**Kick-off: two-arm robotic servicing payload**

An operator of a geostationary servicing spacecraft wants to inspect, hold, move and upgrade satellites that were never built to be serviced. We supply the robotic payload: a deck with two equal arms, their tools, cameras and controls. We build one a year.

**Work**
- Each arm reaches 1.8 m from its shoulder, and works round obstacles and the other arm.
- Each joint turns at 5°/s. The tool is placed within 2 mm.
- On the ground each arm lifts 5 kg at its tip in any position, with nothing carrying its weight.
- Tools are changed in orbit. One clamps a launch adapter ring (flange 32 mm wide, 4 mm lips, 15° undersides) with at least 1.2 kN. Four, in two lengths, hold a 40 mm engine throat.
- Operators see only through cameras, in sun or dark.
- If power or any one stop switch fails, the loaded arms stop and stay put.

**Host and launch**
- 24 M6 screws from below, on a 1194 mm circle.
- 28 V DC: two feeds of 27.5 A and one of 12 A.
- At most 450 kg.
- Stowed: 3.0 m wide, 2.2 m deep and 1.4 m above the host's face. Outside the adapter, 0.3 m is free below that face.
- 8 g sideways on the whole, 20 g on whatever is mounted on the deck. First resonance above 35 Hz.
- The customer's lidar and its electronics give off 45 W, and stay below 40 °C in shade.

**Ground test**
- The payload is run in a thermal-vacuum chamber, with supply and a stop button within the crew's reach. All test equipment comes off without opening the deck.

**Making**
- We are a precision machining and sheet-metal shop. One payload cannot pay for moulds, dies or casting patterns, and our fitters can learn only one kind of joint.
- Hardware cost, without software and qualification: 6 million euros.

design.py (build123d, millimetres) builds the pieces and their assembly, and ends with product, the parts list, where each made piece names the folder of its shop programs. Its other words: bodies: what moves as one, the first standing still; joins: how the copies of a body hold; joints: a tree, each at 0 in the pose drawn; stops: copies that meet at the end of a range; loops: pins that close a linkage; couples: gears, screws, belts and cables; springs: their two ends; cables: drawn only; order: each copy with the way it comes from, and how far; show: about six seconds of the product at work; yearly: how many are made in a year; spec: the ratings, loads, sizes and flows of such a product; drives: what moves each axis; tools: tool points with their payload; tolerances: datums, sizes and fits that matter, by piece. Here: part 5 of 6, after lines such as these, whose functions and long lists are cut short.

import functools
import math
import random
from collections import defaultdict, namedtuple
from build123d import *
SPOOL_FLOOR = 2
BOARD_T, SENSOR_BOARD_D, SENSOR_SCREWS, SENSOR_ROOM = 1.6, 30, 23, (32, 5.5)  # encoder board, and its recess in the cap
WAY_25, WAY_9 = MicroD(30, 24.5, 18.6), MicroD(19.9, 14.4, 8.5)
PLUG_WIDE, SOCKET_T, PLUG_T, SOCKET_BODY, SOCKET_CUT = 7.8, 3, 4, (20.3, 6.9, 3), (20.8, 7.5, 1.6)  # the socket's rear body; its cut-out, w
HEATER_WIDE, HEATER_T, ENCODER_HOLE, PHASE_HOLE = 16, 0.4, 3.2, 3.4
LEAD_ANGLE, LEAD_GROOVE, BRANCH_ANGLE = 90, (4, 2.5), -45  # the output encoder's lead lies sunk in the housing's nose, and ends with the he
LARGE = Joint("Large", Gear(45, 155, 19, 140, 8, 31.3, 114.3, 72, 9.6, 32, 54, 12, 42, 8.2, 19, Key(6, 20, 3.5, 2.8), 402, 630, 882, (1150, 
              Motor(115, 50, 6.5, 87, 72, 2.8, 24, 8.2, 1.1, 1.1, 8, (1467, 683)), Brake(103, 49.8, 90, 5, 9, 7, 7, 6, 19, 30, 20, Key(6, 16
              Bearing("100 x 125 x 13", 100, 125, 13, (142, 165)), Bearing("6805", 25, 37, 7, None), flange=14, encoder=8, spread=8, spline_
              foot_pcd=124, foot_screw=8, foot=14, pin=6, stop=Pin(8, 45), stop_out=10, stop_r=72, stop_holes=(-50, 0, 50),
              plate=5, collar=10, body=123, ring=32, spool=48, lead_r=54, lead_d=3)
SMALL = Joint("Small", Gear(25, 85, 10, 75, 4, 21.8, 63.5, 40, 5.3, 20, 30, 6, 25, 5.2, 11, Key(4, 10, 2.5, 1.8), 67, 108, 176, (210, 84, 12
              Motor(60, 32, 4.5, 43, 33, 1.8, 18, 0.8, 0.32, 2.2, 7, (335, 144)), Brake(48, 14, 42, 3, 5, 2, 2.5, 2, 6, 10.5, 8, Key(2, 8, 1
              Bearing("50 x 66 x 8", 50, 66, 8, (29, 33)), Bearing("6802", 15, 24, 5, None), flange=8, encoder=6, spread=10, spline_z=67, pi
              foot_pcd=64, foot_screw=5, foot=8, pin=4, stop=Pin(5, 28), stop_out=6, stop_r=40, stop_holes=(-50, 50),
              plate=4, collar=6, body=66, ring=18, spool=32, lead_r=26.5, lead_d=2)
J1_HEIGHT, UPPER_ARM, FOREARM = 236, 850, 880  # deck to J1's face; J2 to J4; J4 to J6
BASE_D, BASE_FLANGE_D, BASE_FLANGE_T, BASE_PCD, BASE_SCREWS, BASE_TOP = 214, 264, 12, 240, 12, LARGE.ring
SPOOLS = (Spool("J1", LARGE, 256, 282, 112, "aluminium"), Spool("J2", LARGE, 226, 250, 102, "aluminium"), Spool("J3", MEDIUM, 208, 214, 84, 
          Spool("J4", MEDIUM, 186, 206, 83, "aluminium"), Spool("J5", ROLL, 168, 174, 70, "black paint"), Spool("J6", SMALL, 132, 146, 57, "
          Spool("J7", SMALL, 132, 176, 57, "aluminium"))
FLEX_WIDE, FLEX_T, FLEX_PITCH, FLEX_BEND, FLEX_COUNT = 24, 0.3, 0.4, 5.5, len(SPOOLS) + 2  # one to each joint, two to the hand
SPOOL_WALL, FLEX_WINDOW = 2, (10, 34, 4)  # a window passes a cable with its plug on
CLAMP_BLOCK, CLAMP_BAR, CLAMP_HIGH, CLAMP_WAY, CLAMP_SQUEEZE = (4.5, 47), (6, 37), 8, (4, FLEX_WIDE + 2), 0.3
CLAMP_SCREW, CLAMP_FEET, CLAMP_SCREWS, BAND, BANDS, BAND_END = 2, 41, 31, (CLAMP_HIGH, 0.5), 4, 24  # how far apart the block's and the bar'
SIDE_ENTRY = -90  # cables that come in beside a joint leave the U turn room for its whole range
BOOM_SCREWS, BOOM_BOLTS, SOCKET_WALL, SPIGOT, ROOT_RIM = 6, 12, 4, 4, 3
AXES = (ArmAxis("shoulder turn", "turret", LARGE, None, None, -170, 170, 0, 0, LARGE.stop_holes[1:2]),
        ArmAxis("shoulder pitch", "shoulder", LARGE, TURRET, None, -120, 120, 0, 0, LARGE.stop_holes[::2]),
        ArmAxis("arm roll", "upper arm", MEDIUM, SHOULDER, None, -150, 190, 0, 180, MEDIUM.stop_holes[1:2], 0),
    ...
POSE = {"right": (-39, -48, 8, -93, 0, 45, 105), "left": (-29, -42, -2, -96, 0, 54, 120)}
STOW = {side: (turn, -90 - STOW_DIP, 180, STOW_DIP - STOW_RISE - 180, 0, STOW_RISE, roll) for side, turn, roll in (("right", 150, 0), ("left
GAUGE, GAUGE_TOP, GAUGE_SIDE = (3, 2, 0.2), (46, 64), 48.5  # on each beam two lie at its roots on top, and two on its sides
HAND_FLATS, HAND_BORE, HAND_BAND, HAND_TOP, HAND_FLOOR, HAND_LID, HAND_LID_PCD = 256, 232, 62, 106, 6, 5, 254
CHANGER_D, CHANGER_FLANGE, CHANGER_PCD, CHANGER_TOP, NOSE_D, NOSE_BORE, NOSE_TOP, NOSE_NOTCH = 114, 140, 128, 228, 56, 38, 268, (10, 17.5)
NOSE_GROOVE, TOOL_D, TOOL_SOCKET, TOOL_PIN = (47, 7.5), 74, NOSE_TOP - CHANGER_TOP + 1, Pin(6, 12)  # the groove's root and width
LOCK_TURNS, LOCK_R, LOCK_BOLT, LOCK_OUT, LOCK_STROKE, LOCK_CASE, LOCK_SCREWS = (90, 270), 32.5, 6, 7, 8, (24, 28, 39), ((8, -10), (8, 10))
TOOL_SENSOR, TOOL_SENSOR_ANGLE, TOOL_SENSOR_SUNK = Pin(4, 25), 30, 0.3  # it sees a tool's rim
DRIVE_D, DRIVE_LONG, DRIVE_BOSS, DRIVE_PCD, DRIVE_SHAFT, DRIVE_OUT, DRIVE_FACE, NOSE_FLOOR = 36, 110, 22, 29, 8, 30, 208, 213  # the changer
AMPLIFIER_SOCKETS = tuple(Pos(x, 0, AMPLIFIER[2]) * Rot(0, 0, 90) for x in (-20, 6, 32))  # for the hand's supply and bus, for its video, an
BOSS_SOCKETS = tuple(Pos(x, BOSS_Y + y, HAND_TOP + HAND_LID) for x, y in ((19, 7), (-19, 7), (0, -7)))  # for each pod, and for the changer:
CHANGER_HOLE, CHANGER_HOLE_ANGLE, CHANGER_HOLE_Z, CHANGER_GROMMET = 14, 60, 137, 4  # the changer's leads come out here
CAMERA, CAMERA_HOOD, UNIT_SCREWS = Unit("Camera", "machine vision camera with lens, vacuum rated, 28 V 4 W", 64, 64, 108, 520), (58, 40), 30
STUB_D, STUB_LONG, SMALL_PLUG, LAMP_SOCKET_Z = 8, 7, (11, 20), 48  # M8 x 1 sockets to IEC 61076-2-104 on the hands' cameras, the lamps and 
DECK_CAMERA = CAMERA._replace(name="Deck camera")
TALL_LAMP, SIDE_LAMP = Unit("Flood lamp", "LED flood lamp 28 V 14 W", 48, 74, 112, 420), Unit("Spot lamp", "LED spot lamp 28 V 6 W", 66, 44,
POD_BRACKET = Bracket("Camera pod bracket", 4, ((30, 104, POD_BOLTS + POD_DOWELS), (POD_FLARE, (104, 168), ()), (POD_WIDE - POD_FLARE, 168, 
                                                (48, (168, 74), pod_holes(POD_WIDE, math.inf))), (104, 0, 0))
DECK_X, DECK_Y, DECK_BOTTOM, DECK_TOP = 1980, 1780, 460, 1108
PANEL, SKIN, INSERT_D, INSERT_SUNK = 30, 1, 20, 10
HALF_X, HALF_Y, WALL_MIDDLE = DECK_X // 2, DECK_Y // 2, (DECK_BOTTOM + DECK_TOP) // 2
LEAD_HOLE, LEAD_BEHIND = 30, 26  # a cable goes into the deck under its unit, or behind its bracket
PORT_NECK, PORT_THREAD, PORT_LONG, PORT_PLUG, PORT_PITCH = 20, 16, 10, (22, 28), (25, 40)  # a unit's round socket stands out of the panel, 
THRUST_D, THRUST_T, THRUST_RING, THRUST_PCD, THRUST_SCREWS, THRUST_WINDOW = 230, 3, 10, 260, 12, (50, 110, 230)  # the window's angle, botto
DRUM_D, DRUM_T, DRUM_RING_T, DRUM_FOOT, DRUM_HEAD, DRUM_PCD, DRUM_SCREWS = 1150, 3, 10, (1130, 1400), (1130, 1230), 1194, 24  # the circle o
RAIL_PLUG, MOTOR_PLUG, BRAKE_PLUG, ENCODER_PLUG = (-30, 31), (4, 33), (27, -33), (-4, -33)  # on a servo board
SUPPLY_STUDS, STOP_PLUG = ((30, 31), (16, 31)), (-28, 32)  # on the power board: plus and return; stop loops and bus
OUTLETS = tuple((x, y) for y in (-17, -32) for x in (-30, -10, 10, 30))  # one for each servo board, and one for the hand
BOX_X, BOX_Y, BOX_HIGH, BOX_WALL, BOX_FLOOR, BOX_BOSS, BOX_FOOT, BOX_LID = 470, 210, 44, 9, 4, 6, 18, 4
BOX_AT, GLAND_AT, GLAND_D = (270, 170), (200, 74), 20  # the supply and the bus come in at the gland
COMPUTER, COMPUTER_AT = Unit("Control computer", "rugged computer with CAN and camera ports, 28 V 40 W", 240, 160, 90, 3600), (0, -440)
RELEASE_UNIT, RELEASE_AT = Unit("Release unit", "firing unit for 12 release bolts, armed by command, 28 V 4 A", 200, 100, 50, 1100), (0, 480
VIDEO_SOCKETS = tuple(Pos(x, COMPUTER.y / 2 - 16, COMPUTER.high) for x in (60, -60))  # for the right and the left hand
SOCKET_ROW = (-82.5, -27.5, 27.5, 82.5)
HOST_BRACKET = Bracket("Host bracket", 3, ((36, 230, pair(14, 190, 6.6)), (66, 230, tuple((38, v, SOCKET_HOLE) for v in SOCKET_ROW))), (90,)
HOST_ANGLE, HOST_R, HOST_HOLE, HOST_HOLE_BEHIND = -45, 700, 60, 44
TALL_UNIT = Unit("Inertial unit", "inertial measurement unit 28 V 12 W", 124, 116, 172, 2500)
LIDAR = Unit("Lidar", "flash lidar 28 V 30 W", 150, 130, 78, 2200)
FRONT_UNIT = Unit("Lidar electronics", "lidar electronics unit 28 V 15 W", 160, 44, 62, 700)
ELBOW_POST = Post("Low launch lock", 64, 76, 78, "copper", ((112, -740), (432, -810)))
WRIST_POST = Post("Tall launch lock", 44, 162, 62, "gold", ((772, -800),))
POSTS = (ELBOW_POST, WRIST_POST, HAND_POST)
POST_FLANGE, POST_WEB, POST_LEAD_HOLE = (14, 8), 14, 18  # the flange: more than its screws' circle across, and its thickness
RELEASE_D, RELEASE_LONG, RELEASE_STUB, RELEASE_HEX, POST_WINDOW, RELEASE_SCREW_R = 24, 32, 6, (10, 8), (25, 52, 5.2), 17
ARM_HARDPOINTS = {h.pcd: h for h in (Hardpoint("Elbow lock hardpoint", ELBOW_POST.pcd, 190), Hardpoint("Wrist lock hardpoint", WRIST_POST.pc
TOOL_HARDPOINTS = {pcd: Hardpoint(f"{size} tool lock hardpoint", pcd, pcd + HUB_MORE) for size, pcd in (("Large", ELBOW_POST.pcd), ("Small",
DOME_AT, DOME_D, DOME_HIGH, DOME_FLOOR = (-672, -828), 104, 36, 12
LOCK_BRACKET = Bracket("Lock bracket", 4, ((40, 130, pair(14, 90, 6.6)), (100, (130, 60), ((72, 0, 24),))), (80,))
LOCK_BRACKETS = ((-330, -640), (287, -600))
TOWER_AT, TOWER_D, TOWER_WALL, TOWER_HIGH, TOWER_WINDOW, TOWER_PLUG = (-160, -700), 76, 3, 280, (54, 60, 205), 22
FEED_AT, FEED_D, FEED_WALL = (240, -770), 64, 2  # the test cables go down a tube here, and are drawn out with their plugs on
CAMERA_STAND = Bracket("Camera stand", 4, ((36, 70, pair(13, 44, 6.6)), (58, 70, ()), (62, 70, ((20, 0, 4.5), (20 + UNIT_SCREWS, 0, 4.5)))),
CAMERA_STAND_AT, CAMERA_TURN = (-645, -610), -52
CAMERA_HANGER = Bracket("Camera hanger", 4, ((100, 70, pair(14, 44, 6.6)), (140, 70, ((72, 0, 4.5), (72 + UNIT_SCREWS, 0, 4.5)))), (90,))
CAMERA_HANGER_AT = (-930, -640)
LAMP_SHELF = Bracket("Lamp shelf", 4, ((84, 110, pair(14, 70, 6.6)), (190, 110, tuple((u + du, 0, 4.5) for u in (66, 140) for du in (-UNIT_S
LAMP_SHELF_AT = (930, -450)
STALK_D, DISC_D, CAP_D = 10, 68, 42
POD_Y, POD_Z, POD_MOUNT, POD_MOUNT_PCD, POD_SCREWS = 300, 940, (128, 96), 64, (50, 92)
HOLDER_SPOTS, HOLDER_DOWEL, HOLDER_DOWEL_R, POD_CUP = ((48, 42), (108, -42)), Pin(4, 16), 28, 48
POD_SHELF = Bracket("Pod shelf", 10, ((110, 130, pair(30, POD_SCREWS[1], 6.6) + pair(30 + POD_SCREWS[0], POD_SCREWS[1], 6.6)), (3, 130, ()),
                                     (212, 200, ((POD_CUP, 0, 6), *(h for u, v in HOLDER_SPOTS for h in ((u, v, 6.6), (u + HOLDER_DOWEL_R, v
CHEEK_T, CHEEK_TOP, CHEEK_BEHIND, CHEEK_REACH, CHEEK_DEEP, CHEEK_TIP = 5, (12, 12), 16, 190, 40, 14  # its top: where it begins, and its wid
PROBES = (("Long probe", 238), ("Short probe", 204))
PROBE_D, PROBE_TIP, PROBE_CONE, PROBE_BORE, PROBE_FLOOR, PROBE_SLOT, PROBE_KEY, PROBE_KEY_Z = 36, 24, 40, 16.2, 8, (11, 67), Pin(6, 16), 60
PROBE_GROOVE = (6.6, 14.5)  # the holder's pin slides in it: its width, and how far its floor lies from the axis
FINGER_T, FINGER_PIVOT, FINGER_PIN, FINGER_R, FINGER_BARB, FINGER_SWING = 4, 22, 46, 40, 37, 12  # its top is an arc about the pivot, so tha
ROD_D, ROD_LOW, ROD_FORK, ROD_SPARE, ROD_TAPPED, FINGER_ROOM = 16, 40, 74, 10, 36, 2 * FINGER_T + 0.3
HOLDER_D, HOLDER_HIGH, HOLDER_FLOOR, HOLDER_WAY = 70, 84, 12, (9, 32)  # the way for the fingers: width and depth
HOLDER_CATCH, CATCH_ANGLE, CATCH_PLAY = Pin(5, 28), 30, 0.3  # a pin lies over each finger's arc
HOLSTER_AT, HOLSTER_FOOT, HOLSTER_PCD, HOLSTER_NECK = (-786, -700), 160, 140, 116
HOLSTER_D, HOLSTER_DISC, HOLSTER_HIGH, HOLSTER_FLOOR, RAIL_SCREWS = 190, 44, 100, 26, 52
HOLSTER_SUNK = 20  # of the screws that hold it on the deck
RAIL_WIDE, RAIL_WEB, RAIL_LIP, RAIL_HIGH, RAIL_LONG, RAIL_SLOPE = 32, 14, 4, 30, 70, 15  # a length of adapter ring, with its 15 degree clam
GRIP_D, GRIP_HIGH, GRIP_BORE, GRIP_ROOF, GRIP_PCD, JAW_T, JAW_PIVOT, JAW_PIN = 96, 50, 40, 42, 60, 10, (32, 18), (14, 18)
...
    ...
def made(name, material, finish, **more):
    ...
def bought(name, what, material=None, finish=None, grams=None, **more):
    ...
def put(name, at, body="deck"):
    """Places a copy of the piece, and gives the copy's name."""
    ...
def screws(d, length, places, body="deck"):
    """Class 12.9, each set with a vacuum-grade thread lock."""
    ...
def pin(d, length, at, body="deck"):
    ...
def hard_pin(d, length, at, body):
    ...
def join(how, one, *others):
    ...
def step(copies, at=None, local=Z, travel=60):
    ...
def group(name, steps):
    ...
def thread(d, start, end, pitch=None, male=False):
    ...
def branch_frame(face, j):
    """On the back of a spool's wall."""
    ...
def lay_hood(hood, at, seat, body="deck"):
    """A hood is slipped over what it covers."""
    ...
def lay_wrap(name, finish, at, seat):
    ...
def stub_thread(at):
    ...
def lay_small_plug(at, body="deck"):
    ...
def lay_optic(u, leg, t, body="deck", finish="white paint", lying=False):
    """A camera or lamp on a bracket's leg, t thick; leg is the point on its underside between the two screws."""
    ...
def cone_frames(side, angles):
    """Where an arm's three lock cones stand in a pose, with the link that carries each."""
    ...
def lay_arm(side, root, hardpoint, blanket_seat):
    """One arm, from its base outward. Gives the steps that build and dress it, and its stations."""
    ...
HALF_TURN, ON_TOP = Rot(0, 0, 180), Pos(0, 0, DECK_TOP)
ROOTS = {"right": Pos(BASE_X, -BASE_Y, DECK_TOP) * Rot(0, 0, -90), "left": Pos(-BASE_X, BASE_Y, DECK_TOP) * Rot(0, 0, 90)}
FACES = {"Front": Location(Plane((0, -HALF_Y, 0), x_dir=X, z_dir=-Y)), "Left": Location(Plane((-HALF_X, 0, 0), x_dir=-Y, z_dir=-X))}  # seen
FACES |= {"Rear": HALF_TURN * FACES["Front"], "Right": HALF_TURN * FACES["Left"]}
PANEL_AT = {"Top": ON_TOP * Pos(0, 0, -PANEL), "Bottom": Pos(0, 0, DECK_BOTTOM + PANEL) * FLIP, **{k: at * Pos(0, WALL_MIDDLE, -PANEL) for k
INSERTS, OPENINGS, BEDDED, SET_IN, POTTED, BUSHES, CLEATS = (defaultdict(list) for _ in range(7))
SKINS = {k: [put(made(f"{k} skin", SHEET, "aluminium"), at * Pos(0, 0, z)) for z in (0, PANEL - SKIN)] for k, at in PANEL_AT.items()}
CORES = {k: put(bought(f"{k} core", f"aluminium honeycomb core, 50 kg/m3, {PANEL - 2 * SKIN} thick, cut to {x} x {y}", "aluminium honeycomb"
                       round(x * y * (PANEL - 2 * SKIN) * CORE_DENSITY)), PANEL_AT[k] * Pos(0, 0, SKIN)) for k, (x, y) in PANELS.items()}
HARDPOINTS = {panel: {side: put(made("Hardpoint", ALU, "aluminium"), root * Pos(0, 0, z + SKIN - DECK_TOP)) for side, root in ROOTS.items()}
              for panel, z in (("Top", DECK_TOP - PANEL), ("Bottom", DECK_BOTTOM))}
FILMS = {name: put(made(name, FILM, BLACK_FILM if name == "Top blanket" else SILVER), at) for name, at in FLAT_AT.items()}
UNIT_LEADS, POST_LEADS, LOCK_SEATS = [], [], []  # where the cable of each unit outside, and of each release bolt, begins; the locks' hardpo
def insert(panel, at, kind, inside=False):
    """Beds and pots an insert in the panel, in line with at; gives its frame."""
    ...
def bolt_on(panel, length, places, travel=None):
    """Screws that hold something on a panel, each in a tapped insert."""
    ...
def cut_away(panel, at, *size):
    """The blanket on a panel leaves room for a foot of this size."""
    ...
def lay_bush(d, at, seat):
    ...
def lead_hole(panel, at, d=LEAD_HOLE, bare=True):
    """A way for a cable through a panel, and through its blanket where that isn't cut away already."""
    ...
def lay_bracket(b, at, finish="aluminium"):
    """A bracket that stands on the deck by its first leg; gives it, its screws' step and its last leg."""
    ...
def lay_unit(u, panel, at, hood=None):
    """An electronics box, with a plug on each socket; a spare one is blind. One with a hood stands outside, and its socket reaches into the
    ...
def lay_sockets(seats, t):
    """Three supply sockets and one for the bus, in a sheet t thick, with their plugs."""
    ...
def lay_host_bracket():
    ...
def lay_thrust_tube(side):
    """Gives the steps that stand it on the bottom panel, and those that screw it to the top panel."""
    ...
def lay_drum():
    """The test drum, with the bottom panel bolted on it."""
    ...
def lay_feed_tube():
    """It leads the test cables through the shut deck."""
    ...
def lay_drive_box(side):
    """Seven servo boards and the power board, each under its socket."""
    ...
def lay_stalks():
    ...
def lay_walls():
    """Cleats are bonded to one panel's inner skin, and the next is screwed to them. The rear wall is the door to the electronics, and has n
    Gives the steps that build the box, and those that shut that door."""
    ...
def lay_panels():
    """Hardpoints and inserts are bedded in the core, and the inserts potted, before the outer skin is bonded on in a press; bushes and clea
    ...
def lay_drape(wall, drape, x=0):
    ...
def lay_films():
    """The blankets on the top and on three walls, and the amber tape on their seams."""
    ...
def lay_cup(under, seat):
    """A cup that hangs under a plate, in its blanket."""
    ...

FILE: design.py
def lay_post(post, x, y, hardpoint):
    """A launch lock on its hardpoint, with its release bolt, whose lead goes back in by the window and down into the deck."""
    at, under = ON_TOP * Pos(x, y), PANEL_AT["Top"] * Pos(x, y)
    seat = at * Pos(0, 0, post.high - POST_WEB)
    wheel = put(made(hardpoint.name, ALU, "aluminium"), under * Pos(0, 0, SKIN))
    join("glue", CORES["Top"], wheel)
    BEDDED["Top"].append(wheel)
    BUSHES["Top"].append(lay_bush(POST_LEAD_HOLE, under, wheel))
    LOCK_SEATS.append(((x, y), hardpoint))
    body, socket, tapped = put(made(post.name, ALU, post.finish), at), release_side(RELEASE_D / 2), release_side(-RELEASE_D / 2)
    actuator = "hold-down and release actuator, non-explosive, resettable, with M6 bolt for 8 kN, preload hexagon and a switch, 28 V 4 A"
    bolt = put(bought("Release bolt", actuator, "stainless steel 304", "stainless steel", 90, threads=[stub_thread(socket), thread(4, point(tapped, 0, 0, 0), point(tapped, 0, 0, -7))]), seat)
    cut_away("Top", at, post.pcd + POST_FLANGE[0])
    POST_LEADS.append(seat * socket)
    bench = [step(body), {"put": [bolt], "path": [[0, 0, -RELEASE_STUB - 0.5], [0, post.d, 0]]}, step(screws(4, 10, [seat * release_side(-RELEASE_SCREW_R)]), at, -Y, 30)]
    return [step(group(f"launch lock {len(POST_LEADS)}", bench), at), step(screws(6, 25, [at * c for c in post_screws(post)]), at, Z, 35), lay_small_plug(seat * socket)]


def lay_top():
    """Launch locks, tower, cameras, lamps and electronics on the top panel."""
    steps = []
    for post, *cones in zip(POSTS, *(cone_frames(side, STOW[side]) for side in STOW)):
        for x, y in post.spots:
            steps += lay_post(post, x, y, TOOL_HARDPOINTS[post.pcd])
        for _, at in cones:
            steps += lay_post(post, round(at.position.X, 1), round(at.position.Y, 1), ARM_HARDPOINTS[post.pcd])
    at = ON_TOP * Pos(*DOME_AT)
    cut_away("Top", at, DOME_D)
    steps += [step(put(made("Deck dome", ALU, "aluminium"), at), at), bolt_on("Top", 25, [at * Pos(0, 0, DOME_FLOOR)], 60)]
    for spot in LOCK_BRACKETS:
        bracket, held, _ = lay_bracket(LOCK_BRACKET, ON_TOP * Pos(*spot) * Rot(0, 0, 90))
        steps += [step(bracket, ON_TOP), held]
    at = ON_TOP * Pos(*TOWER_AT)
    foot, cap = put(made("Tower end", ALU, "aluminium"), at), put("Tower end", at * Pos(0, 0, TOWER_HIGH) * FLIP)
    tower = put(made("Tower", ALU, "white paint"), at * Pos(0, 0, 8))
    join("glue", tower, foot, cap)
    cut_away("Top", at, TOWER_D + 8)
    steps += [step(foot, at), bolt_on("Top", 25, [at * Pos(0, 0, 10)]), step(tower, at), step(cap, at)]
    steps += [lay_feed_tube(), *lay_hood(FEED_HOOD, ON_TOP * Pos(*FEED_AT, CLOTH), FILMS["Top blanket"])]
    for bracket_at in (STAND_PLACE, SHELF_PLACE):
        lead_hole("Top", bracket_at * Pos(-LEAD_BEHIND, 0))
    stand, held, leg = lay_bracket(CAMERA_STAND, STAND_PLACE, BLACK)
    seat = leg * Pos(CAMERA_STAND.legs[-1][2][0][0] + UNIT_SCREWS / 2, 0, 0)
    steps += [step(group("deck camera", [step(stand), *lay_optic(DECK_CAMERA, seat, CAMERA_STAND.t, finish=BLACK, lying=True)]), ON_TOP), held]
    shelf, held, leg = lay_bracket(LAMP_SHELF, SHELF_PLACE)
    lamps = [s for u, *_ in LAMP_SHELF.legs[-1][2][::2] for s in lay_optic(SIDE_LAMP, leg * Pos(u + UNIT_SCREWS / 2, 0, 0), LAMP_SHELF.t, finish="aluminium")]
    steps += [step(group("deck lamps", [step(shelf), *lamps]), ON_TOP), held]
    for u, hood, x, y in TOP_UNITS:
        steps += lay_unit(u, "Top", ON_TOP * Pos(x, y), hood)
    for root in ROOTS.values():
        cut_away("Top", root, BASE_FLANGE_D)
    return steps


def lay_radiator():
    """The heat pipe is bonded into the front panel; the radiator is bonded to its flange, and screwed to the right wall over four posts."""
    pipe = put(bought("Heat pipe", f"variable-conductance heat pipe {PIPE_D} mm, ammonia, 60 W, bent to suit, with saddle and flange", "aluminium", "aluminium", 520),
               PANEL_AT["Front"] * Pos(0, PIPE_Z - WALL_MIDDLE))
    BEDDED["Front"].append(pipe)
    at = FACES["Right"] * Pos(RADIATOR_EDGE + RADIATOR[0] / 2 - HALF_Y, PIPE_Z)
    posts = [put(made("Radiator post", ALU, "aluminium"), at * p) for p in radiator_screws()]
    plate = put(made("Lidar radiator", SHEET, "white paint"), at * Pos(0, 0, RADIATOR_OFF))
    join("glue", plate, pipe, *posts)
    radiator = group("lidar radiator", [step(plate), step(posts, at, -Z, 20)])
    return [step(radiator, at), bolt_on("Right", 30, [at * p for p in radiator_screws(RADIATOR_OFF + TILE_T)])]


def lay_outside():
    """The lidar and its electronics in front, the unit on the right end, and the camera under the left end."""
    steps = lay_unit(LIDAR, "Front", FACES["Front"] * Pos(*LIDAR_AT), LIDAR_HOOD) + lay_unit(FRONT_UNIT, "Front", FACES["Front"] * Pos(*FRONT_UNIT_AT), FRONT_HOOD)
    steps += lay_unit(TALL_UNIT, "Right", FACES["Right"] * Pos(*SIDE_UNIT_AT) * Rot(0, 0, 90), SIDE_HOOD)
    b, at = CAMERA_HANGER, HANGER_PLACE
    seat = at * leg_frames(b)[1] * Pos(b.legs[1][2][0][0] + UNIT_SCREWS / 2, 0, b.t) * FLIP
    camera = group("end camera", [step(put(made(b.name, SHEET, BLACK), at)), *lay_optic(DECK_CAMERA, seat, b.t, finish=BLACK, lying=True)])
    lead_hole("Bottom", at * Pos(-LEAD_BEHIND, 0))
    return [*steps, step(camera, at, -Z), bolt_on("Bottom", 16, [at * Pos(u, v, 0) * FLIP for u, v, _ in b.legs[0][2]])]


def lay_tool_pins(tool, at, rim, body="deck"):
    pins = [(pin(*TOOL_PIN, at * p, body), at * p) for p in tool_pins(rim)]
    join("press", tool, *(copy for copy, _ in pins))
    return [step(copy, place, Z, 20) for copy, place in pins]


def lay_tool_head(body, roof):
    """The screw that works a tool, and the cap that holds it and takes the changer's nose. Gives the screw, and the steps."""
    palm, low, spindle = roof * Pos(0, 0, -GRIP_HIGH), JAW_PIN[1] - 6, f"{body} screw"
    screw = put(made("Gripper screw", STAINLESS, "stainless steel", threads=[thread(GRIP_THREAD, (0, 0, low), (0, 0, GRIP_ROOF - 3), GRIP_PITCH, True)]), palm, spindle)
    cap = put(made("Gripper cap", ALU, "aluminium"), roof, body)
    JOINTS.extend([{"name": f"{body} lift", "type": "slide", "on": "deck", "moves": body, "at": point(palm, 0, 0, 0), "axis": [0, 0, 1], "range": [0, HOLSTER_HIGH],
                    "comes_out": True, "after": {spindle: TOOL_TURNS}},
                   {"name": spindle, "type": "hinge", "on": body, "moves": spindle, "at": point(roof, 0, 0, 0), "axis": [0, 0, 1], "range": [0, TOOL_TURNS]}])
    return screw, [step(screw, roof), step(cap, roof), *lay_tool_pins(cap, roof, GRIP_CAP, body),
                   step(screws(4, 20, [roof * c for c in circle_of(GRIP_PCD, evenly(6, 30), 10)], body), roof, Z, 70)]


def lay_probe(wall, name, long, at):
    """A probe in its holder. An arm locks on to it, draws its fingers in with the tool drive, and lifts it out."""
    tip, tool, top = at * Pos(0, 0, HOLDER_FLOOR), f"{wall} {name}".lower(), rod_top(long)
    holder = put(made("Probe holder", ALU, "aluminium"), at)
    dowel = pin(*HOLDER_DOWEL, at * Pos(HOLDER_DOWEL_R, 0, -POD_SHELF.t))
    probe = put(made(name, ALU, "aluminium"), tip, tool)
    key = pin(*PROBE_KEY, tip * Pos(0, PROBE_GROOVE[1] + 0.5, PROBE_KEY_Z) * Rot(-90, 0, 0))
    screw, head = lay_tool_head(tool, tip * Pos(0, 0, long - GRIP_CAP))
    rod = put(made(f"{name} rod", "phosphor bronze", "bronze", threads=[thread(GRIP_THREAD, (0, 0, top), (0, 0, top - ROD_TAPPED), GRIP_PITCH)]), tip, f"{tool} rod")
    drive_pin = hard_pin(4, 14, tip * Pos(0, 7, FINGER_PIN) * ACROSS, f"{tool} rod")
    pivot = hard_pin(5, 28, tip * Pos(0, 14, FINGER_PIVOT) * ACROSS, tool)
    JOINTS.append({"name": f"{tool} rod", "type": "slide", "on": tool, "moves": f"{tool} rod", "at": point(tip, 0, 0, FINGER_PIN), "axis": [0, 0, 1], "range": [-NUT_TRAVEL, 0]})
    COUPLES.append({"follows": f"{tool} rod", "drive": f"{tool} screw", "ratio": -GRIP_PITCH / 360, "between": [rod, screw]})
    fingers, (out, shut) = [], finger_track()
    for k, turn in enumerate((0, 180), 1):
        place, body = tip * Rot(0, 0, turn) * Pos(0, -0.05, FINGER_PIVOT) * ACROSS, f"{tool} finger {k}"
        fingers.append(step(put(made("Probe finger", "stainless steel 420", "stainless steel"), place, body), place, X, 50))
        JOINTS.append({"name": body, "type": "hinge", "on": tool, "moves": body, "at": point(place, 0, 0, 0), "axis": way(place, Z), "range": [0, FINGER_SWING + 0.5]})
        LOOPS.append({"between": [body, f"{tool} rod"], "type": "slot", "at": point(place, *out), "axis": way(place, Z), "along": way(place, (shut - out).normalized())})
    STOPS.extend([{"joint": f"{tool} lift", "at": 0, "between": [probe, holder]},
                  *({"joint": f"{tool} rod", "at": end, "between": [drive_pin, fingers[0]["put"][0]]} for end in (0, -NUT_TRAVEL))])
    catches = [hard_pin(*HOLDER_CATCH, at * c * Pos(0, 0, -HOLDER_CATCH.long / 2), "deck") for c in catch_frames()]
    join("press", holder, dowel, key, *catches)
    join("press", probe, pivot)
    join("press", rod, drive_pin)
    whole = group(tool, [step(probe), step(rod, at, Z, long), *fingers, step([pivot, drive_pin], at, Y, 40), *head])
    return step(group(f"{tool} in its holder", [step(holder), step(dowel, at, -Z, 20), step(key, at, Y, 30), step(whole, at, Z, 100), step(catches, at, -Y, 60)]), at)


def lay_pod(wall):
    """A shelf on an end wall, with two stowed probes in a blanket."""
    at, b = FACES[wall] * Pos(POD_Y, POD_Z), POD_SHELF
    hang = at * Pos(0, b.legs[0][2][0][0] + POD_SCREWS[0] / 2, POD_MOUNT[1]) * Rot(0, 0, -90)
    shelf, leg = put(made(b.name, SHEET, BLACK), hang), hang * leg_frames(b)[-1]
    cut_away(wall, at, POD_MOUNT[0])
    cheeks = [put(made("Shelf cheek", SHEET, BLACK), hang * Pos(0, v) * ACROSS) for v in (-b.legs[0][1] / 2, b.legs[0][1] / 2 + CHEEK_T)]
    join("weld", shelf, *cheeks)
    welded = group(f"{wall} shelf".lower(), [step(shelf), step(cheeks[0], hang, -Y), step(cheeks[1], hang, Y)])
    cup = leg * Pos(POD_CUP, 0, 0) * FLIP
    hung, *dressed = lay_cup(cup, shelf)
    steps = [step(put(made("Pod mount", ALU, "aluminium"), at * Rot(0, 0, 90)), at), bolt_on(wall, 25, [at * c for c in circle_of(POD_MOUNT_PCD, evenly(4), 10)]), step(welded, at),
             step(screws(6, 20, [hang * Pos(u, v, b.t) for u, v, _ in b.legs[0][2]]), hang, Z, 30), hung, step(screws(6, 20, [cup * Pos(0, 0, 10)]), cup, Z, 120)]
    for (name, long), (u, v) in zip(PROBES, HOLDER_SPOTS):
        steps += [lay_probe(wall, name, long, leg * Pos(u, v, b.t)), step(screws(6, 20, [leg * Pos(u, v, 0) * FLIP]), leg, -Z, 120)]
    return steps + dressed + lay_hood(POD_HOOD, leg * Pos(POD_HOOD_AT, 0, b.t), shelf)

def lay_holster():
    """The ring gripper keeps itself in its holster, closed on a length of ring. An arm locks on to it, opens its jaws with the tool drive, and lifts it out."""
    at = ON_TOP * Pos(*HOLSTER_AT)
    palm, (px, pz), (nx, nz) = at * Pos(0, 0, HOLSTER_FLOOR + RAIL_HIGH), JAW_PIVOT, JAW_PIN
    holster, rail = put(made("Holster", ALU, "aluminium"), at), put(made("Stowage rail", ALU, "aluminium"), palm)
    cut_away("Top", at, HOLSTER_FOOT)
    roof = palm * Pos(0, 0, GRIP_HIGH)
    body = put(made("Gripper body", ALU, "aluminium"), palm, "gripper")
    screw, head = lay_tool_head("gripper", roof)
    nut = put(made("Gripper nut", "phosphor bronze", "bronze", threads=[thread(GRIP_THREAD, (0, 0, NUT_LOW), (0, 0, GRIP_ROOF - NUT_SPARE), GRIP_PITCH)]), palm, "gripper nut")
    JOINTS.append({"name": "gripper nut", "type": "slide", "on": "gripper", "moves": "gripper nut", "at": point(palm, 0, 0, nz), "axis": [0, 0, 1], "range": [-NUT_TRAVEL, 0]})
    COUPLES.append({"follows": "gripper nut", "drive": "gripper screw", "ratio": -GRIP_PITCH / 360, "between": [nut, screw]})
    jaws, pins, pivots = [], [], []
    for k, turn in enumerate((0, 180), 1):
        side, name = palm * Rot(0, 0, turn), f"gripper jaw {k}"
        across = side * Rot(90, 0, 0)
        jaws.append(put(made("Gripper jaw", "stainless steel 420", "stainless steel"), across * Pos(0, 0, -JAW_T / 2), name))
        pins.append(hard_pin(4, 20, across * Pos(nx, nz, -10), "gripper nut"))
        pivots.append(pin(6, 60, across * Pos(px, pz, -30), "gripper"))
        JOINTS.append({"name": name, "type": "hinge", "on": "gripper", "moves": name, "at": point(side, px, 0, pz), "axis": way(across, Z), "range": [0, 19]})
        LOOPS.append({"between": [name, "gripper nut"], "type": "slot", "at": point(side, nx, 0, nz), "axis": way(across, Z), "along": way(side, X)})
    STOPS.extend([{"joint": "gripper lift", "at": 0, "between": [body, rail]}, {"joint": "gripper nut", "at": 0, "between": [jaws[0], rail]},
                  {"joint": "gripper nut", "at": -NUT_TRAVEL, "between": [nut, rail]}])
    join("press", nut, *pins)
    join("press", body, *pivots)
    linkage = group("gripper linkage", [step(nut), step(jaws, palm, -Z, 50), step(pins, palm, Y, 40)])
    gripper = group("gripper", [step(body), step(linkage, palm, -Z), step(pivots, palm, Y, 80), *head])
    steps = [step(holster), step(group("gripper on rail", [step(gripper), step(rail, palm, Y, 90)]), at, Z, 100),
             step(screws(6, 30, [at * c * FLIP for c in circle_of(RAIL_SCREWS, (90, 270), INSERT_SUNK)]), at, -Z, 50)]
    return [step(group("holster", steps), at), bolt_on("Top", 40, [at * c for c in circle_of(HOLSTER_PCD, evenly(4), HOLSTER_DISC - HOLSTER_SUNK)], 70),
            *lay_hood(HOLSTER_HOOD, at * Pos(0, 0, HOLSTER_DISC), holster)]


def lay_test_box():
    """The ground crew's box, hung over the front edge: on the ground supply and bus come in here, and it carries the stop button."""
    t, back = TEST_BODY.t, TEST_PANEL
    roof, held, _ = lay_bracket(TEST_ROOF, ON_TOP * Pos(TEST_X, TEST_ROOF_Y) * Rot(0, 0, -90), "white paint")
    body = put(made(TEST_BODY.name, SHEET, "white paint"), back * Pos(-TEST_BODY.legs[2][0] / 2, TEST_LOW + TEST_HIGH / 2) * leg_frames(TEST_BODY)[2].inverse())
    floor_at = Pos(TEST_X, TEST_BACK - TEST_FLOOR[1] / 2, TEST_LOW - t)
    floor = put(made("Test box floor", SHEET, "white paint"), floor_at)
    join("weld", body, roof, floor)
    steps = [step(roof), step(body, ON_TOP, -Z), step(floor, ON_TOP, -Z)]
    covers = [put(made("Test box cover", SHEET, "white paint"), back * Pos(*at, t)) for at in TEST_COVERS]
    join("glue", body, *covers)
    steps += [step(covers, back, Z, 10), step(put(made("Connector plate", SHEET, "aluminium"), back * Pos(0, TEST_PLUG_Z, t)), back, Z, 10), *lay_sockets(TEST_SEATS, t + TRIM_T)]
    port = back * Pos(*STOP_AT, t)
    button = put(bought("Stop button", "emergency stop button, 22 mm, four opening contacts, 28 V 2 A", "PA6", "black plastic", 30, threads=[thread(22, (0, 0, -10), (0, 0, 0), 1.5, True)]), port * Pos(0, 0, t))
    ring = put(bought("Button nut", "jam nut M22 x 1.5", "PA6", "black plastic", 2, threads=[thread(22, (0, 0, 0), (0, 0, 5), 1.5)]), port * FLIP)
    steps += [step(put(made("Port cover", SHEET, "white paint"), port), back), step(screws(3, 6, [port * c for c in circle_of(PORT_PCD, evenly(PORT_SCREWS), t)]), back, Z, 20),
              step(button, back), step(ring, back, -Z, 40)]
    under = floor_at * Pos(TEST_CUP, 0, 0) * FLIP
    steps += [*lay_cup(under, floor), step(screws(6, 20, [under * Pos(0, 0, 10)]), under, Z, 120), step(put(bought("Nut M6", "ISO4032 M6"), floor_at * Pos(TEST_CUP, 0, t)), ON_TOP, Z, 20)]
    stays = [FACES["Front"] * Pos(TEST_X + u, z) for u, z in STAY_SPOTS]
    made("Test box stay", ALU, "aluminium", threads=[thread(6, (0, 0, -STAY_STUD), (0, 0, -STAY_RELIEF[1]), male=True)])
    for at in stays:
        insert("Front", at, "Tapped")
    return [step([put("Test box stay", at) for at in stays], back, Z, 40), step(group("test box", steps), ON_TOP, Z, 100), held, step(screws(6, 16, [back * Pos(*at, t) for at in STAY_SPOTS]), back, Z, 30)]


BOX_PLACES = {side: turn * Pos(*BOX_AT, DECK_BOTTOM + PANEL) for side, turn in (("right", Location()), ("left", HALF_TURN))}
COMPUTER_PLACE, RELEASE_PLACE = (Pos(*at, DECK_BOTTOM + PANEL) for at in (COMPUTER_AT, RELEASE_AT))
STAND_PLACE = ON_TOP * Pos(*CAMERA_STAND_AT) * Rot(0, 0, CAMERA_TURN)
SHELF_PLACE = ON_TOP * Pos(*LAMP_SHELF_AT)
HANGER_PLACE = Pos(*CAMERA_HANGER_AT, DECK_BOTTOM - CAMERA_HANGER.t) * HALF_TURN
TEST_PANEL = FACES["Front"] * Pos(TEST_X, 0, -HALF_Y - TEST_BACK)
TEST_SEATS = [TEST_PANEL * Pos(u, TEST_PLUG_Z, TEST_BODY.t + TRIM_T) for u in SOCKET_ROW]
HOST_PLACE = Rot(0, 0, HOST_ANGLE) * Pos(HOST_R, 0, DECK_BOTTOM) * FLIP
HOST_SEATS = [HOST_PLACE * leg_frames(HOST_BRACKET)[1] * Pos(u, v, 0) * FLIP for u, v, _ in HOST_BRACKET.legs[1][2][::-1]]

STEPS, DRUM_FOOT_RING = lay_drum()
STEPS += [*lay_stalks(), *lay_drive_box("right"), *lay_drive_box("left"), *lay_unit(COMPUTER, "Bottom", COMPUTER_PLACE),
          *lay_unit(RELEASE_UNIT, "Bottom", RELEASE_PLACE), *lay_host_bracket()]
WALL_STEPS, DOOR_STEPS = lay_walls()
for side in ROOTS:
    standing, under_top = lay_thrust_tube(side)
    STEPS += standing
    WALL_STEPS += under_top
STEPS += WALL_STEPS + lay_films() + lay_top() + lay_radiator() + lay_outside() + lay_pod("Left") + lay_pod("Right") + lay_holster() + lay_test_box()
lay_panels()
STATIONS = {}
for side in POSE:
    arm_steps, STATIONS[side] = lay_arm(side, ROOTS[side], HARDPOINTS["Top"][side], FILMS["Top blanket"])
    STEPS += arm_steps
STEPS += [*DOOR_STEPS, lay_drape("Rear", REAR_DRAPE), lay_drape("Rear", LONG_HEM)]  # once the harness is plugged in
STEPS += lay_wrap("Drum blanket", BLACK_FILM, Pos(0, 0, DRUM_RING_T), DRUM_FOOT_RING) + lay_wrap("Skirt", BLACK_FILM, Pos(0, 0, SKIRT_Z), SKINS["Bottom"][1])


# ================================================================ cables
LOOP_SPARE, FOLD_ANGLE = 45, 24
AMBER, WHITE, DARK = "#b8741a plastic", "white plastic", "black rubber"
LEADS = ((2.5, 0, 0), (2, 5, 0), (2, -5, 0))  # diameter and place of the three leads behind each socket of a drive box


def spot(at, *local):
    return (at * Pos(*local)).position


def knot(body, place, heading):
    return [body, [round(v, 2) for v in place], [round(v, 4) for v in heading.normalized()]]


def bends(body, corners, radius):
    """A run of straights from corner to corner, rounded at each."""
    knots = [knot(body, corners[0], corners[1] - corners[0])]
    for a, b, c in zip(corners, corners[1:], corners[2:]):
        into, out = (b - a).normalized(), (c - b).normalized()
        cut = max(radius * math.tan(math.radians(into.get_angle(out)) / 2), 1.5)
        knots += [knot(body, b - into * cut, into), knot(body, b + out * cut, out)]
    return [*knots, knot(body, corners[-1], corners[-1] - corners[-2])]


def cable(d, finish, *corners, body="deck"):
    CABLES.append({"d": d, "finish": finish, "through": bends(body, corners, 3.4 * d)})


def plug_side(s, j, along=0, up=0):
    """The last two corners of a cable that comes over a joint's cap to its plug."""
    z = j.end_z + SOCKET_T + PLUG_T / 2 + up
    return [spot(s.at, along, 0, z), spot(s.at, along, PLUG_WIDE / 2 - j.socket_r, z)]


def layer(lane, k):
    """How far a flat cable lies from the middle of the stack in spool k. The one that ends at the next joint lies outermost, on that joint's side."""
    return FLEX_PITCH * ((-1) ** (lane - k) * ((FLEX_COUNT - 1 - lane) // 2 + 0.5) - (FLEX_COUNT - k) % 2 / 2)


def coil(s, spool, axis, angle, k, shift):
    """A flat cable's rolling loop: folded onto the gear housing and round it, a U turn, back along the cover's wall, and folded out through its floor.
    Over the joint's range each run is from LOOP_SPARE to 315 degrees long, so the U turn meets neither fold; the cover's fold passes outside the housing's."""
    j, room, half_way = spool.joint, layer(k, k) + FLEX_PITCH, (axis.low + axis.high) / 2
    inner, outer, z = j.nose_d / 2 + room, spool.od / 2 - SPOOL_WALL - room, (SPOOL_WALL - j.spool_z) / 2
    leave = (axis.clock + half_way - axis.entry) % 360 - 180 + angle - half_way  # from the window in the wall to that in the cover
    follows = outer / (inner + outer)  # the U turn follows the cover by this share
    turn = LOOP_SPARE + max(follows * (angle - axis.low), leave + (1 - follows) * (axis.high - angle))

    def on(body, r, a, sense):
        at = s.face * Rot(0, 0, axis.entry + a)
        return knot(body, spot(at, r, 0, z), Vector(way(at, Y)) * sense)

    def run(body, r, a, b, sense):
        count = math.ceil(abs(b - a) / 45)
        return [on(body, r, a + (b - a) * n / count, sense) for n in range(count + 1)]

    up, middle, half = Vector(way(s.face, Z)), s.face * Rot(0, 0, axis.entry + turn) * Pos((inner + outer) / 2, 0, z), (outer - inner) / 2 - shift
    return [*run(s.fixed, inner + shift, FOLD_ANGLE, turn, 1), knot(s.fixed, spot(middle, 0, half, 0), Vector(way(middle, X))),
            *run(s.moving, outer - shift, turn, leave + FOLD_ANGLE, -1), knot(s.moving, spot(s.foot, shift - spool.exit_r, 0, -SPOOL_FLOOR - 1), up)]


def riser(s, spool, after, shift):
    """The corners from a spool's floor, along the tube if there is one, to behind the next joint's cap."""
    j, link, boom = after.joint, after.carrier, after.boom
    behind = j.reach - j.end_z - SOCKET_T - PLUG_T - 5 + shift
    corners = [spot(s.foot, shift - spool.exit_r, 0, z) for z in (2, boom.joint.foot + ROOT_RIM + boom.flange_t + 4 if boom else CLAMP_HIGH + 5)]
    if boom:
        (low, top), banded = bare_tube(boom), shift - (boom.od + CLAMP_WAY[0]) / 2
        over = banded - SOCKET_WALL
        corners += [spot(s.foot, x, 0, z) for x, z in ((over, low), (banded, low + BAND_END), (banded, top - BAND_END), (over, top), (over, boom.span + 18))]
    return [*corners, spot(s.sole, behind, 0, link.height - j.body / 2)], behind


def over_ring(s, axis, behind, shift):
    """From behind a joint's cap, past the link's ring, through the clamp and the window in the spool's wall. To come in at the side, the cables are printed with a corner."""
    j, at, z = axis.joint, s.face * Rot(0, 0, axis.entry), behind - axis.joint.reach
    return [*[spot(at, 0, 0, z)] * bool(axis.entry), spot(at, j.body / 2 + shift, 0, z), spot(at, j.entry_r + shift, 0, z + j.entry_r - j.body / 2),
            spot(at, j.entry_r + shift, 0, SPOOL_WALL + 1 - j.spool_z)]


def wire_arm(side, video):
    """Eight flat cables leave the drive box: one ends at each joint's plug, and one feeds the hand. A ninth brings the hand's video to the computer."""
    stations, root, box = STATIONS[side], ROOTS[side], BOX_PLACES[side]
    sockets = [*(box * Pos(x, y, BOX_HIGH + BOX_LID) for x, y in board_spots()), video]
    window = DECK_BOTTOM + PANEL + THRUST_RING + sum(THRUST_WINDOW[1:]) / 2 - DECK_TOP
    for lane, socket in enumerate(sockets):
        level, z = SOCKET_T + PLUG_T / 2, window + 4 * (lane - len(AXES) / 2)
        start = [spot(socket, 0, PLUG_WIDE / 2, level), spot(socket, 0, 16, level), spot(socket, 0, 16, DECK_TOP + z - socket.position.Z)]
        if socket is video:  # round the tube
            start.append(spot(root, -THRUST_D, 0, z) - X * math.copysign(THRUST_D, root.position.X))
        start.append(spot(root, -THRUST_D / 2 - 60, 0, z))
        if lane == 0:
            cable(FLEX_T, AMBER, *start, spot(root, 0, 0, z), *plug_side(stations[0], LARGE))
            continue
        entry = root * Rot(0, 0, AXES[0].entry) * Pos(LARGE.entry_r + layer(lane, 1), 0)
        through = bends("deck", [*start, spot(root, 0, 0, z), spot(entry, 0, 0, z), spot(entry, 0, 0, J1_HEIGHT - LARGE.spool_z + SPOOL_WALL + 1)], FLEX_BEND)
        for k, (s, spool, axis, angle) in enumerate(list(zip(stations, SPOOLS, AXES, POSE[side]))[:lane], 1):
            shift = layer(lane, k)
            through += coil(s, spool, axis, angle, k, shift)
            if k == len(AXES):
                plug, x = s.foot * can_frame() * AMPLIFIER_SOCKETS[lane - k] * Pos(0, PLUG_WIDE / 2, level), shift - spool.exit_r
                corners = [spot(s.foot, x, 0, 2), spot(s.foot, x, 0, 40), spot(plug, 0, 22, 14), spot(plug, 0, 12, 0), plug.position]
            else:
                corners, behind = riser(s, spool, AXES[k], shift)
                corners += plug_side(stations[k], AXES[k].joint) if k == lane else over_ring(stations[k], AXES[k], behind, layer(lane, k + 1))
            through += bends(s.moving, corners, FLEX_BEND)
        CABLES.append({"d": FLEX_T, "finish": AMBER, "through": through})
    for s, axis in zip(stations, AXES):
        wire_joint(s, axis.joint)
    for s, after, blanket in zip(stations, AXES[1:], BLANKETS):
        strap(s, after, blanket.pads[0][0])
    wire_hand(stations[-1].foot, stations[-1].moving)


def strap(s, after, pad):
    """The copper braid that takes a joint's heat from its motor housing to its radiator tile; both its ends are bonded."""
    j, end = after.joint, (s.foot * strap_seat(pad)).position
    middle = s.sole * Pos((j.reach - j.brake_z - j.ring / 2) / 2 - 2, 0, after.carrier.height)
    _, y, z = (middle.inverse() * Pos(end)).position
    cable(STRAP_D, "copper", spot(middle, *(Vector(0, y if pad.position.Y else z, z).normalized() * j.body / 2)), end, body=s.moving)


def wire_joint(s, j):
    """From the socket to the motor, the brake and the motor's encoder. A branch of the harness goes over the link's ring to the small plug,
    and leads go from its socket to the heater and, outside the spool and then sunk in the housing, to the output encoder."""
    r, at, body, rear = j.lead_r, s.at, s.fixed, j.end_z - SOCKET_BODY[2]
    cable(j.lead_d, "red plastic", spot(at, 0, -r, rear), spot(at, 0, -r, j.stack_z + j.motor.stack + j.motor.winding), body=body)
    cable(1, "blue plastic", spot(at, 4, -r, rear), spot(at, 4, -r, j.cap_z - 5), spot(at, 10, -math.sqrt(j.brake.od ** 2 / 4 - 10 ** 2), j.cap_z - 5), body=body)
    cable(1, WHITE, spot(at, -2.4, -j.socket_r, rear), spot(at, -2.4, -j.socket_r, j.cap_z + 2.5), spot(at, -2.4, 3 - SENSOR_BOARD_D / 2, j.cap_z + SENSOR_ROOM[1] - BOARD_T - 0.5), body=body)
    branch, behind, back = branch_frame(s.face, j), -j.end_z - SOCKET_T - PLUG_T / 2, -j.spool_z - SOCKET_T / 2

    def beside(angle, radius, z):
        return spot(s.face * Rot(0, 0, angle), radius, 0, z)

    rise = [beside(BRANCH_ANGLE, j.body / 2, behind), beside(BRANCH_ANGLE, j.entry_r, behind + j.entry_r - j.body / 2)]
    if body == "deck":  # through the base's slot, beside the flat cables
        rise = [beside(SIDE_ENTRY + 3, j.entry_r + 4, behind), *(beside(a, j.entry_r + 4, 10 - j.mount_z) for a in (SIDE_ENTRY + 3, (SIDE_ENTRY + BRANCH_ANGLE) / 2)),
                beside(BRANCH_ANGLE, j.entry_r, 10 - j.mount_z)]
    cable(2, WHITE, *plug_side(s, j, -6)[::-1], *rise, spot(branch, 0, 0, SOCKET_T + PLUG_T), body=body)
    for aside in (17, 20):
        a, z = BRANCH_ANGLE - j.side * aside * SMALL.entry_r / j.entry_r, HEATER_WIDE / 2 - j.spline_z
        cable(1, "red plastic", spot(branch, -j.side * WAY_9.long / 2, 0, SOCKET_T / 2), beside(a, j.entry_r, back), beside(a, j.entry_r, z + 8), beside(a, j.od / 2 + HEATER_T, z), body=body)
    hole = at * Rot(0, 0, j.side * LEAD_ANGLE)
    start, end = BRANCH_ANGLE - 12 * j.side, math.degrees(math.atan2(*tuple((s.face.inverse() * hole * Pos(1, 0)).position)[1::-1]))
    end, sunk = start - j.side * (j.side * (start - end) % 360), j.nose_d / 2 - LEAD_GROOVE[1] + 1
    count = math.ceil(abs(start - end) / 25)
    around = [beside(start + (end - start) * k / count, j.od / 2 + 4, -j.spool_z - 4) for k in range(1, count + 1)]
    cable(1, WHITE, spot(branch, -j.side * WAY_9.long / 2, 0, SOCKET_T / 2), *around, spot(hole, sunk, 0, j.spool_z + 2), spot(hole, sunk, 0, j.lead_z), spot(hole, j.bearing.od / 2 + 1, 0, j.lead_z), body=body)


def wire_hand(foot, body):
    """The gauges' leads end in a plug under the electronics, with slack to lift the lid. The changer and each pod have a plug on top of the lid."""
    top, gauge_plug = SOCKET_T + PLUG_T, foot * can_frame() * AMPLIFIER_SOCKETS[-1]
    for n, (angle, beam) in enumerate(zip(evenly(4, 45), gauge_frames())):
        for k, at in enumerate(beam):
            off, mast, end = spot(at, 0, 0, GAUGE[2] + 2.5), foot * Rot(0, 0, angle) * Pos(GAUGE_SIDE + 2, 0.8 * k - 1.2), gauge_plug * Pos(4 * n - 6, 1.4 * k - 2.1, top)
            cable(0.5, WHITE, spot(foot * at, 0, 0, GAUGE[2]), spot(foot, *off), spot(mast, 0, (k > 1) * (14 * k - 35), 15), spot(mast, 0, 0, 44), spot(end, 0, 0, 16), end.position, body=body)
    *pod_plugs, changer_plug = (foot * at * Pos(0, 0, top) for at in BOSS_SOCKETS)

    def out_of_changer(d, lane, contact, *corners):
        way_out = [spot(foot * changer_hole(r), *lane, 0) for r in (24, CHANGER_D / 2 + 16)]
        cable(d, DARK, *(spot(foot, *p) for p in corners), *way_out[len(corners) > 3:], spot(changer_plug, contact, 0, CHANGER_HOLE_Z - HAND_TOP - HAND_LID - top + lane[0]),
              spot(changer_plug, contact, 0, 0), body=body)

    tail, beside, level = DRIVE_FACE - DRIVE_LONG, spot(changer_hole(24), -2, 0, 0), CHANGER_HOLE_Z
    out_of_changer(3, (-2, 0), 0, (0, 0, tail), (0, 0, tail - 14), (beside.X, beside.Y, tail - 14))
    near, far = (c.position for c in circle_of(2 * LOCK_R, LOCK_TURNS, DRIVE_FACE - LOCK_CASE[2]))
    joined = spot(changer_hole(38), 1, 2.2, 0)
    out_of_changer(2, (1, -2.2), -4, near, (near.X, near.Y, level + 16), spot(changer_hole(30), 16, -2.2, 0), spot(changer_hole(30), 1, -2.2, 0))
    out_of_changer(2, (1, 2.2), 4, far, (far.X, far.Y, level), (LOCK_R + 6, -16, level), (LOCK_R + 6, 16, level), joined)
    feeler = spot(tool_sensor_frame(), 0, 0, -TOOL_SENSOR.long)
    out_of_changer(1.5, (3, 0), 6.5, feeler, (feeler.X, feeler.Y, level + 20), spot(changer_hole(38), 14, 0, 0), spot(changer_hole(38), 3, 0, 0))
    for z, contact in ((CHANGER_TOP - 50, -6.5), (CHANGER_TOP - 40, -8.5)):
        end = spot(changer_plug, contact, 0, 0)
        _, y, _ = (foot.inverse() * Pos(end)).position
        cable(1, "red plastic", spot(foot, *Vector(contact, y).normalized() * (CHANGER_D / 2 + HEATER_T) + Z * z), spot(foot, contact, y, z), end, body=body)
    for angle, sense, plug in zip((0, 180), (1, -1), pod_plugs):
        for k, (u, leg) in enumerate(pod_units(pod_frame(angle))):
            at, contact, level = leg * Pos(0, 0, POD_BRACKET.t) * optic_socket(u) * Pos(0, 0, SMALL_PLUG[1]), sense * (4.5 - 3 * k), HAND_TOP + HAND_LID + top + 12 + 3 * k
            ahead, side = spot(at, 0, 0, 14), math.copysign(POD_BRACKET.legs[2][1] / 2 + SMALL_PLUG[1] + 14, at.position.Y)
            if u is CAMERA:
                over_lid = [Vector(sense * 96, 60, level), Vector(sense * 96, 0, ahead.Z)]
            else:  # round the side lamp
                over_lid = [*(Vector(sense * 86, y, level) for y in (60, -80) if side < 0), Vector(sense * 110, side, level), Vector(ahead.X, side, ahead.Z)]
            _, y, _ = BOSS_SOCKETS[0].position
            corners = [Vector(sense * BOSS_SOCKETS[0].position.X + contact, y, level), *over_lid, at.position]
            cable(2.5, WHITE, spot(plug, contact, 0, 0), *(spot(foot, *p) for p in corners), body=body)


def wire_drive_box(at):
    """The power board has an outlet for each servo board, and one for the hand; every board's leads go up to its socket in the lid."""
    *servos, power = (at * Pos(x, y, BOX_FLOOR + BOX_BOSS + BOARD_T) for x, y in board_spots())

    def to_socket(d, board, plug, x, y):
        cable(d, WHITE, spot(board, *plug, 0), spot(board, *plug, 19), spot(board, x, y, 19), spot(board, x, y, BOX_HIGH + BOX_LID - SOCKET_BODY[2] - BOX_FLOOR - BOX_BOSS - BOARD_T))

    for servo, outlet in zip(servos, OUTLETS):
        cable(4, "red plastic", spot(power, *outlet, 0), spot(power, *outlet, 27), spot(servo, *RAIL_PLUG, 27), spot(servo, *RAIL_PLUG, 0))
        for (d, *place), plug in zip(LEADS, (MOTOR_PLUG, BRAKE_PLUG, ENCODER_PLUG)):
            to_socket(d, servo, plug, *place)
    to_socket(3, power, OUTLETS[-1], 0, 0)
    return power

def wire_deck():
    ports, outputs = (iter(at * p * Pos(0, 0, PORT_PLUG[1]) for p in unit_ports(u)) for u, at in ((COMPUTER, COMPUTER_PLACE), (RELEASE_UNIT, RELEASE_PLACE)))

    def to_unit(d, sockets, *corners):
        """Straight on, or through the lane between the thrust tubes where one is in the way."""
        port, last = next(sockets), corners[-1]
        above = spot(port, 0, 0, 90)
        lane = [Vector(above.X / 4, y, 760) for y in (math.copysign(320, last.Y), math.copysign(320, above.Y))] * (last.Y * above.Y < 0)
        cable(d, DARK, *corners, *lane, above, port.position)

    def to_computer(d, *corners):
        to_unit(d, ports, *corners)

    for at in UNIT_LEADS:
        to_computer(6, at.position, spot(at, 0, 0, 60))
    for at in POST_LEADS:
        out, under = SMALL_PLUG[1] + 12, RELEASE_LONG  # in the socket's frame y runs down the post
        axis = spot(at, 0, under, -RELEASE_D / 2)
        to_unit(3, outputs, spot(at, 0, 0, SMALL_PLUG[1]), spot(at, 0, 0, out), spot(at, 0, under, out), axis, Vector(axis.X, axis.Y, DECK_TOP - 90))
    strap_end = FACES["Front"] * Pos(*LIDAR_AT, CLOTH) * LIDAR_HOOD.pads[0][0]
    cable(STRAP_D, "copper", spot(strap_end, 0, 0, LIDAR.high - CLOTH - LIDAR_HOOD.pads[0][0].position.Z), strap_end.position)
    for _ in range(2):  # its supply, and its commands
        to_computer(6, (at := next(outputs)).position, spot(at, 0, 0, 70))
    seat = STAND_PLACE * leg_frames(CAMERA_STAND)[-1] * Pos(CAMERA_STAND.legs[-1][2][0][0] + (UNIT_SCREWS - CAMERA.high) / 2, 0, CAMERA_STAND.t + CAMERA.x / 2)
    high = seat.position.Z - DECK_TOP
    to_computer(5, seat.position, spot(STAND_PLACE, -LEAD_BEHIND, 0, high), spot(STAND_PLACE, -LEAD_BEHIND, 0, -110))
    leg, (first, _, second, _) = SHELF_PLACE * leg_frames(LAMP_SHELF)[-1], (h[0] + UNIT_SCREWS / 2 for h in LAMP_SHELF.legs[-1][2])
    for along, aside in ((first, -3), (second, 3)):
        at, lane = leg * Pos(along, 0, LAMP_SHELF.t) * optic_socket(SIDE_LAMP) * Pos(0, 0, SMALL_PLUG[1]), SIDE_LAMP.y / 2 + SMALL_PLUG[1] + 17 + aside
        to_computer(3, at.position, spot(at, 0, 0, 17 + aside), spot(leg, -20, lane, LAMP_SHELF.t + LAMP_SOCKET_Z), spot(SHELF_PLACE, -LEAD_BEHIND, aside, 40),
                    spot(SHELF_PLACE, -LEAD_BEHIND, aside, -110))
    base = PLACES[DECK_CAMERA.name][-1]
    under = spot(HANGER_PLACE, -LEAD_BEHIND, 0, -40)
    to_computer(5, base.position, Vector(base.position.X, base.position.Y, under.Z), under, under + Z * 170)

    # from the floor to the test box's four plugs, and from their sockets down the feed tube to the plugs on the host bracket
    feed, downs = spot(ON_TOP, *FEED_AT), []
    for k, (u, seat, host) in enumerate(zip(SOCKET_ROW, TEST_SEATS, HOST_SEATS)):
        lane = Vector(6.2 * (k % 2) - 3.1, 6.2 * (k // 2) - 3.1, 0)
        cable(6, WHITE, *(Vector(p) + lane for p in UMBILICAL), spot(seat, 0, -40, 116), spot(seat, 0, 0, 106), spot(seat, 0, 0, 68))
        back, level = 76 - 9 * k, host.position.Z + 7 * k
        downs = [spot(HOST_SEATS[0], 0, 0, 93) + (HOST_SEATS[0].position - HOST_SEATS[1].position) + Z * 7 * k, spot(host, 0, 0, 93), spot(host, 0, 0, 68)]
        cable(6, "red plastic" if host is not HOST_SEATS[-1] else DARK, spot(seat, 0, 0, -16), spot(TEST_PANEL, u, TEST_PLUG_Z, -back), spot(TEST_PANEL, 190, TEST_PLUG_Z, -back),
              feed + lane * 2 + Vector(-50, -30, 100), feed + lane * 2 + Z * 100, Vector(*FEED_AT, level) + lane * 2, *downs)
    button, down = spot(TEST_PANEL, STOP_AT[0], STOP_AT[1] + 9.5, -19), feed + Y * 15  # the four stop loops join the bus in its plug
    cable(5, "yellow plastic", button, Vector(button.X, button.Y, TEST_PLUG_Z - 30), Vector(200, button.Y, TEST_PLUG_Z - 30), Vector(240, button.Y, DECK_TOP + 100), down + Z * 100,
          Vector(down.X, down.Y, level), *downs)

    # from the host bracket's sockets up through the bottom panel, to the drive boxes and the computer
    ways = iter(HOST_PLACE * Pos(-HOST_HOLE_BEHIND, 0) * c for c in circle_of(30, evenly(8)))

    def behind(host, aside=0):
        hole, level = next(ways).position, spot(host, 0, aside, 0).Z
        return [spot(host, 0, aside, -16), spot(host, 0, aside, -38), Vector(hole.X, hole.Y, level), Vector(hole.X, hole.Y, 700)]

    for at, host, aside in zip(BOX_PLACES.values(), HOST_SEATS, (-6, 6)):
        power, gland = wire_drive_box(at), spot(at, *GLAND_AT, BOX_FLOOR + BOX_BOSS + BOARD_T)
        lane = [Vector(60 + aside, -250, 740), Vector(60 + aside, 100, 740)] if gland.Y > 0 else [Vector(0, -320, 740)]
        for stud, place, finish in zip(SUPPLY_STUDS, (Vector(2.6, 2.6), Vector(2.6, -2.6)), ("red plastic", DARK)):
            cable(5, finish, *behind(host, 2 * place.Y), *(p + place for p in lane), gland + place + Z * 130, gland + place + Z * 22, spot(power, *stud, 22), spot(power, *stud, 0))
        inside = [spot(power, *STOP_PLUG, 0), spot(power, *STOP_PLUG, 26)]
        cable(3, "yellow plastic", *inside, gland + Vector(-3.5, 2, 26), gland + Vector(-3.5, 2, 150), *(p + Z * 12 for p in lane[::-1]), *behind(HOST_SEATS[-1], aside)[::-1])
        to_computer(3, *inside, gland + Vector(-3.5, -2, 26), gland + Vector(-3.5, -2, 170))
    for host in HOST_SEATS[2:]:
        to_computer(6, *behind(host))


for side, socket in zip(STATIONS, VIDEO_SOCKETS):
    wire_arm(side, COMPUTER_PLACE * socket)
wire_deck()


def arm_move(side, *angles):
    return {f"{side} {axis.name}": angle for axis, angle in zip(AXES, angles)}


UNLOCKED = {f"right tool lock {k}": -LOCK_STROKE for k in (1, 2)}
APART = arm_move("right", 0, -8, -8, 4, 0, 5, 0) | arm_move("left", 0, -8, -8, 4, 0, 5, 0)
SHOW = [{"move": APART, "seconds": 0.5},
        {"move": arm_move("right", 12, -41, 49, -23, -19, 10, 0) | arm_move("left", -34, 53, -27, 9, 10, -33, 0), "seconds": 1.4},
        {"move": {"right tool roll": -190, "left tool roll": -190, "right tool drive": 720, "left tool drive": 720} | UNLOCKED, "seconds": 1.2},
        {"move": arm_move("right", 43, -30, 54, -35, 16, -109, -100) | arm_move("left", -81, 56, 0, -14, 0, -110, -60), "seconds": 1.4},
        {"move": APART, "seconds": 1.4},
        {"move": arm_move("right", *[0] * len(AXES)) | arm_move("left", *[0] * len(AXES)) | dict.fromkeys(UNLOCKED, 0), "seconds": 0.5}]


def copies(name, piece):
    return [at * piece for at in PLACES[name]]


if __name__ == "__main__":
    assembly = Compound(children=[
        *copies("Top skin", make_skin("Top")),  # Top skin
        *copies("Bottom skin", make_skin("Bottom")),  # Bottom skin
        *copies("Front skin", make_skin("Front")),  # Front skin
        *copies("Left skin", make_skin("Left")),  # Left skin
        *copies("Rear skin", make_skin("Rear")),  # Rear skin
        *copies("Right skin", make_skin("Right")),  # Right skin
        *copies("Top core", make_core("Top")),  # Top core
        *copies("Bottom core", make_core("Bottom")),  # Bottom core
        *copies("Front core", make_core("Front")),  # Front core
        *copies("Rear core", make_core("Rear")),  # Rear core
        *copies("Left core", make_core("Left")),  # Left core
        *copies("Right core", make_core("Right")),  # Right core
        *copies("Hardpoint", make_hardpoint()),  # Hardpoint
        *copies("Adapter hardpoint", make_adapter_hardpoint()),  # Adapter hardpoint
        *copies("Elbow lock hardpoint", make_lock_hardpoint(ARM_HARDPOINTS[ELBOW_POST.pcd])),  # Elbow lock hardpoint
        *copies("Wrist lock hardpoint", make_lock_hardpoint(ARM_HARDPOINTS[WRIST_POST.pcd])),  # Wrist lock hardpoint
        *copies("Large tool lock hardpoint", make_lock_hardpoint(TOOL_HARDPOINTS[ELBOW_POST.pcd])),  # Large tool lock hardpoint
        *copies("Small tool lock hardpoint", make_lock_hardpoint(TOOL_HARDPOINTS[WRIST_POST.pcd])),  # Small tool lock hardpoint
        *copies("Thrust tube", make_thrust_tube()),  # Thrust tube
        *copies("Thrust ring", make_thrust_ring()),  # Thrust ring
        *copies("Top blanket", make_flat_blanket("Top blanket")),  # Top blanket
        *copies("Front patch", make_flat_blanket("Front patch")),  # Front patch
        *copies("Left strip", make_flat_blanket("Left strip")),  # Left strip
        *copies("Right strip", make_flat_blanket("Right strip")),  # Right strip
        *copies("Drum foot ring", make_drum_ring(DRUM_FOOT, 10)),  # Drum foot ring
        *copies("Drum shell", make_drum_shell()),  # Drum shell
        *copies("Drum head ring", make_drum_ring(DRUM_HEAD, 6)),  # Drum head ring
        *copies("Plain insert", make_plain_insert()),  # Plain insert
        *copies("Potting", make_potting()),  # Potting
        *copies("Stalk 165", make_stalk(165)),  # Stalk 165
        *copies("Stalk disc", make_stalk_end(DISC_D)),  # Stalk disc
        *copies("Stalk 180", make_stalk(180)),  # Stalk 180
        *copies("Stalk cap", make_stalk_end(CAP_D)),  # Stalk cap
        *copies("Stalk 215", make_stalk(215)),  # Stalk 215
        *copies("Stalk 110", make_stalk(110)),  # Stalk 110
        *copies("Drive box", make_drive_box()),  # Drive box
        *copies("Servo board", make_board()),  # Servo board
        *copies("Power board", make_board()),  # Power board
        *copies("Drive box lid", make_drive_box_lid()),  # Drive box lid
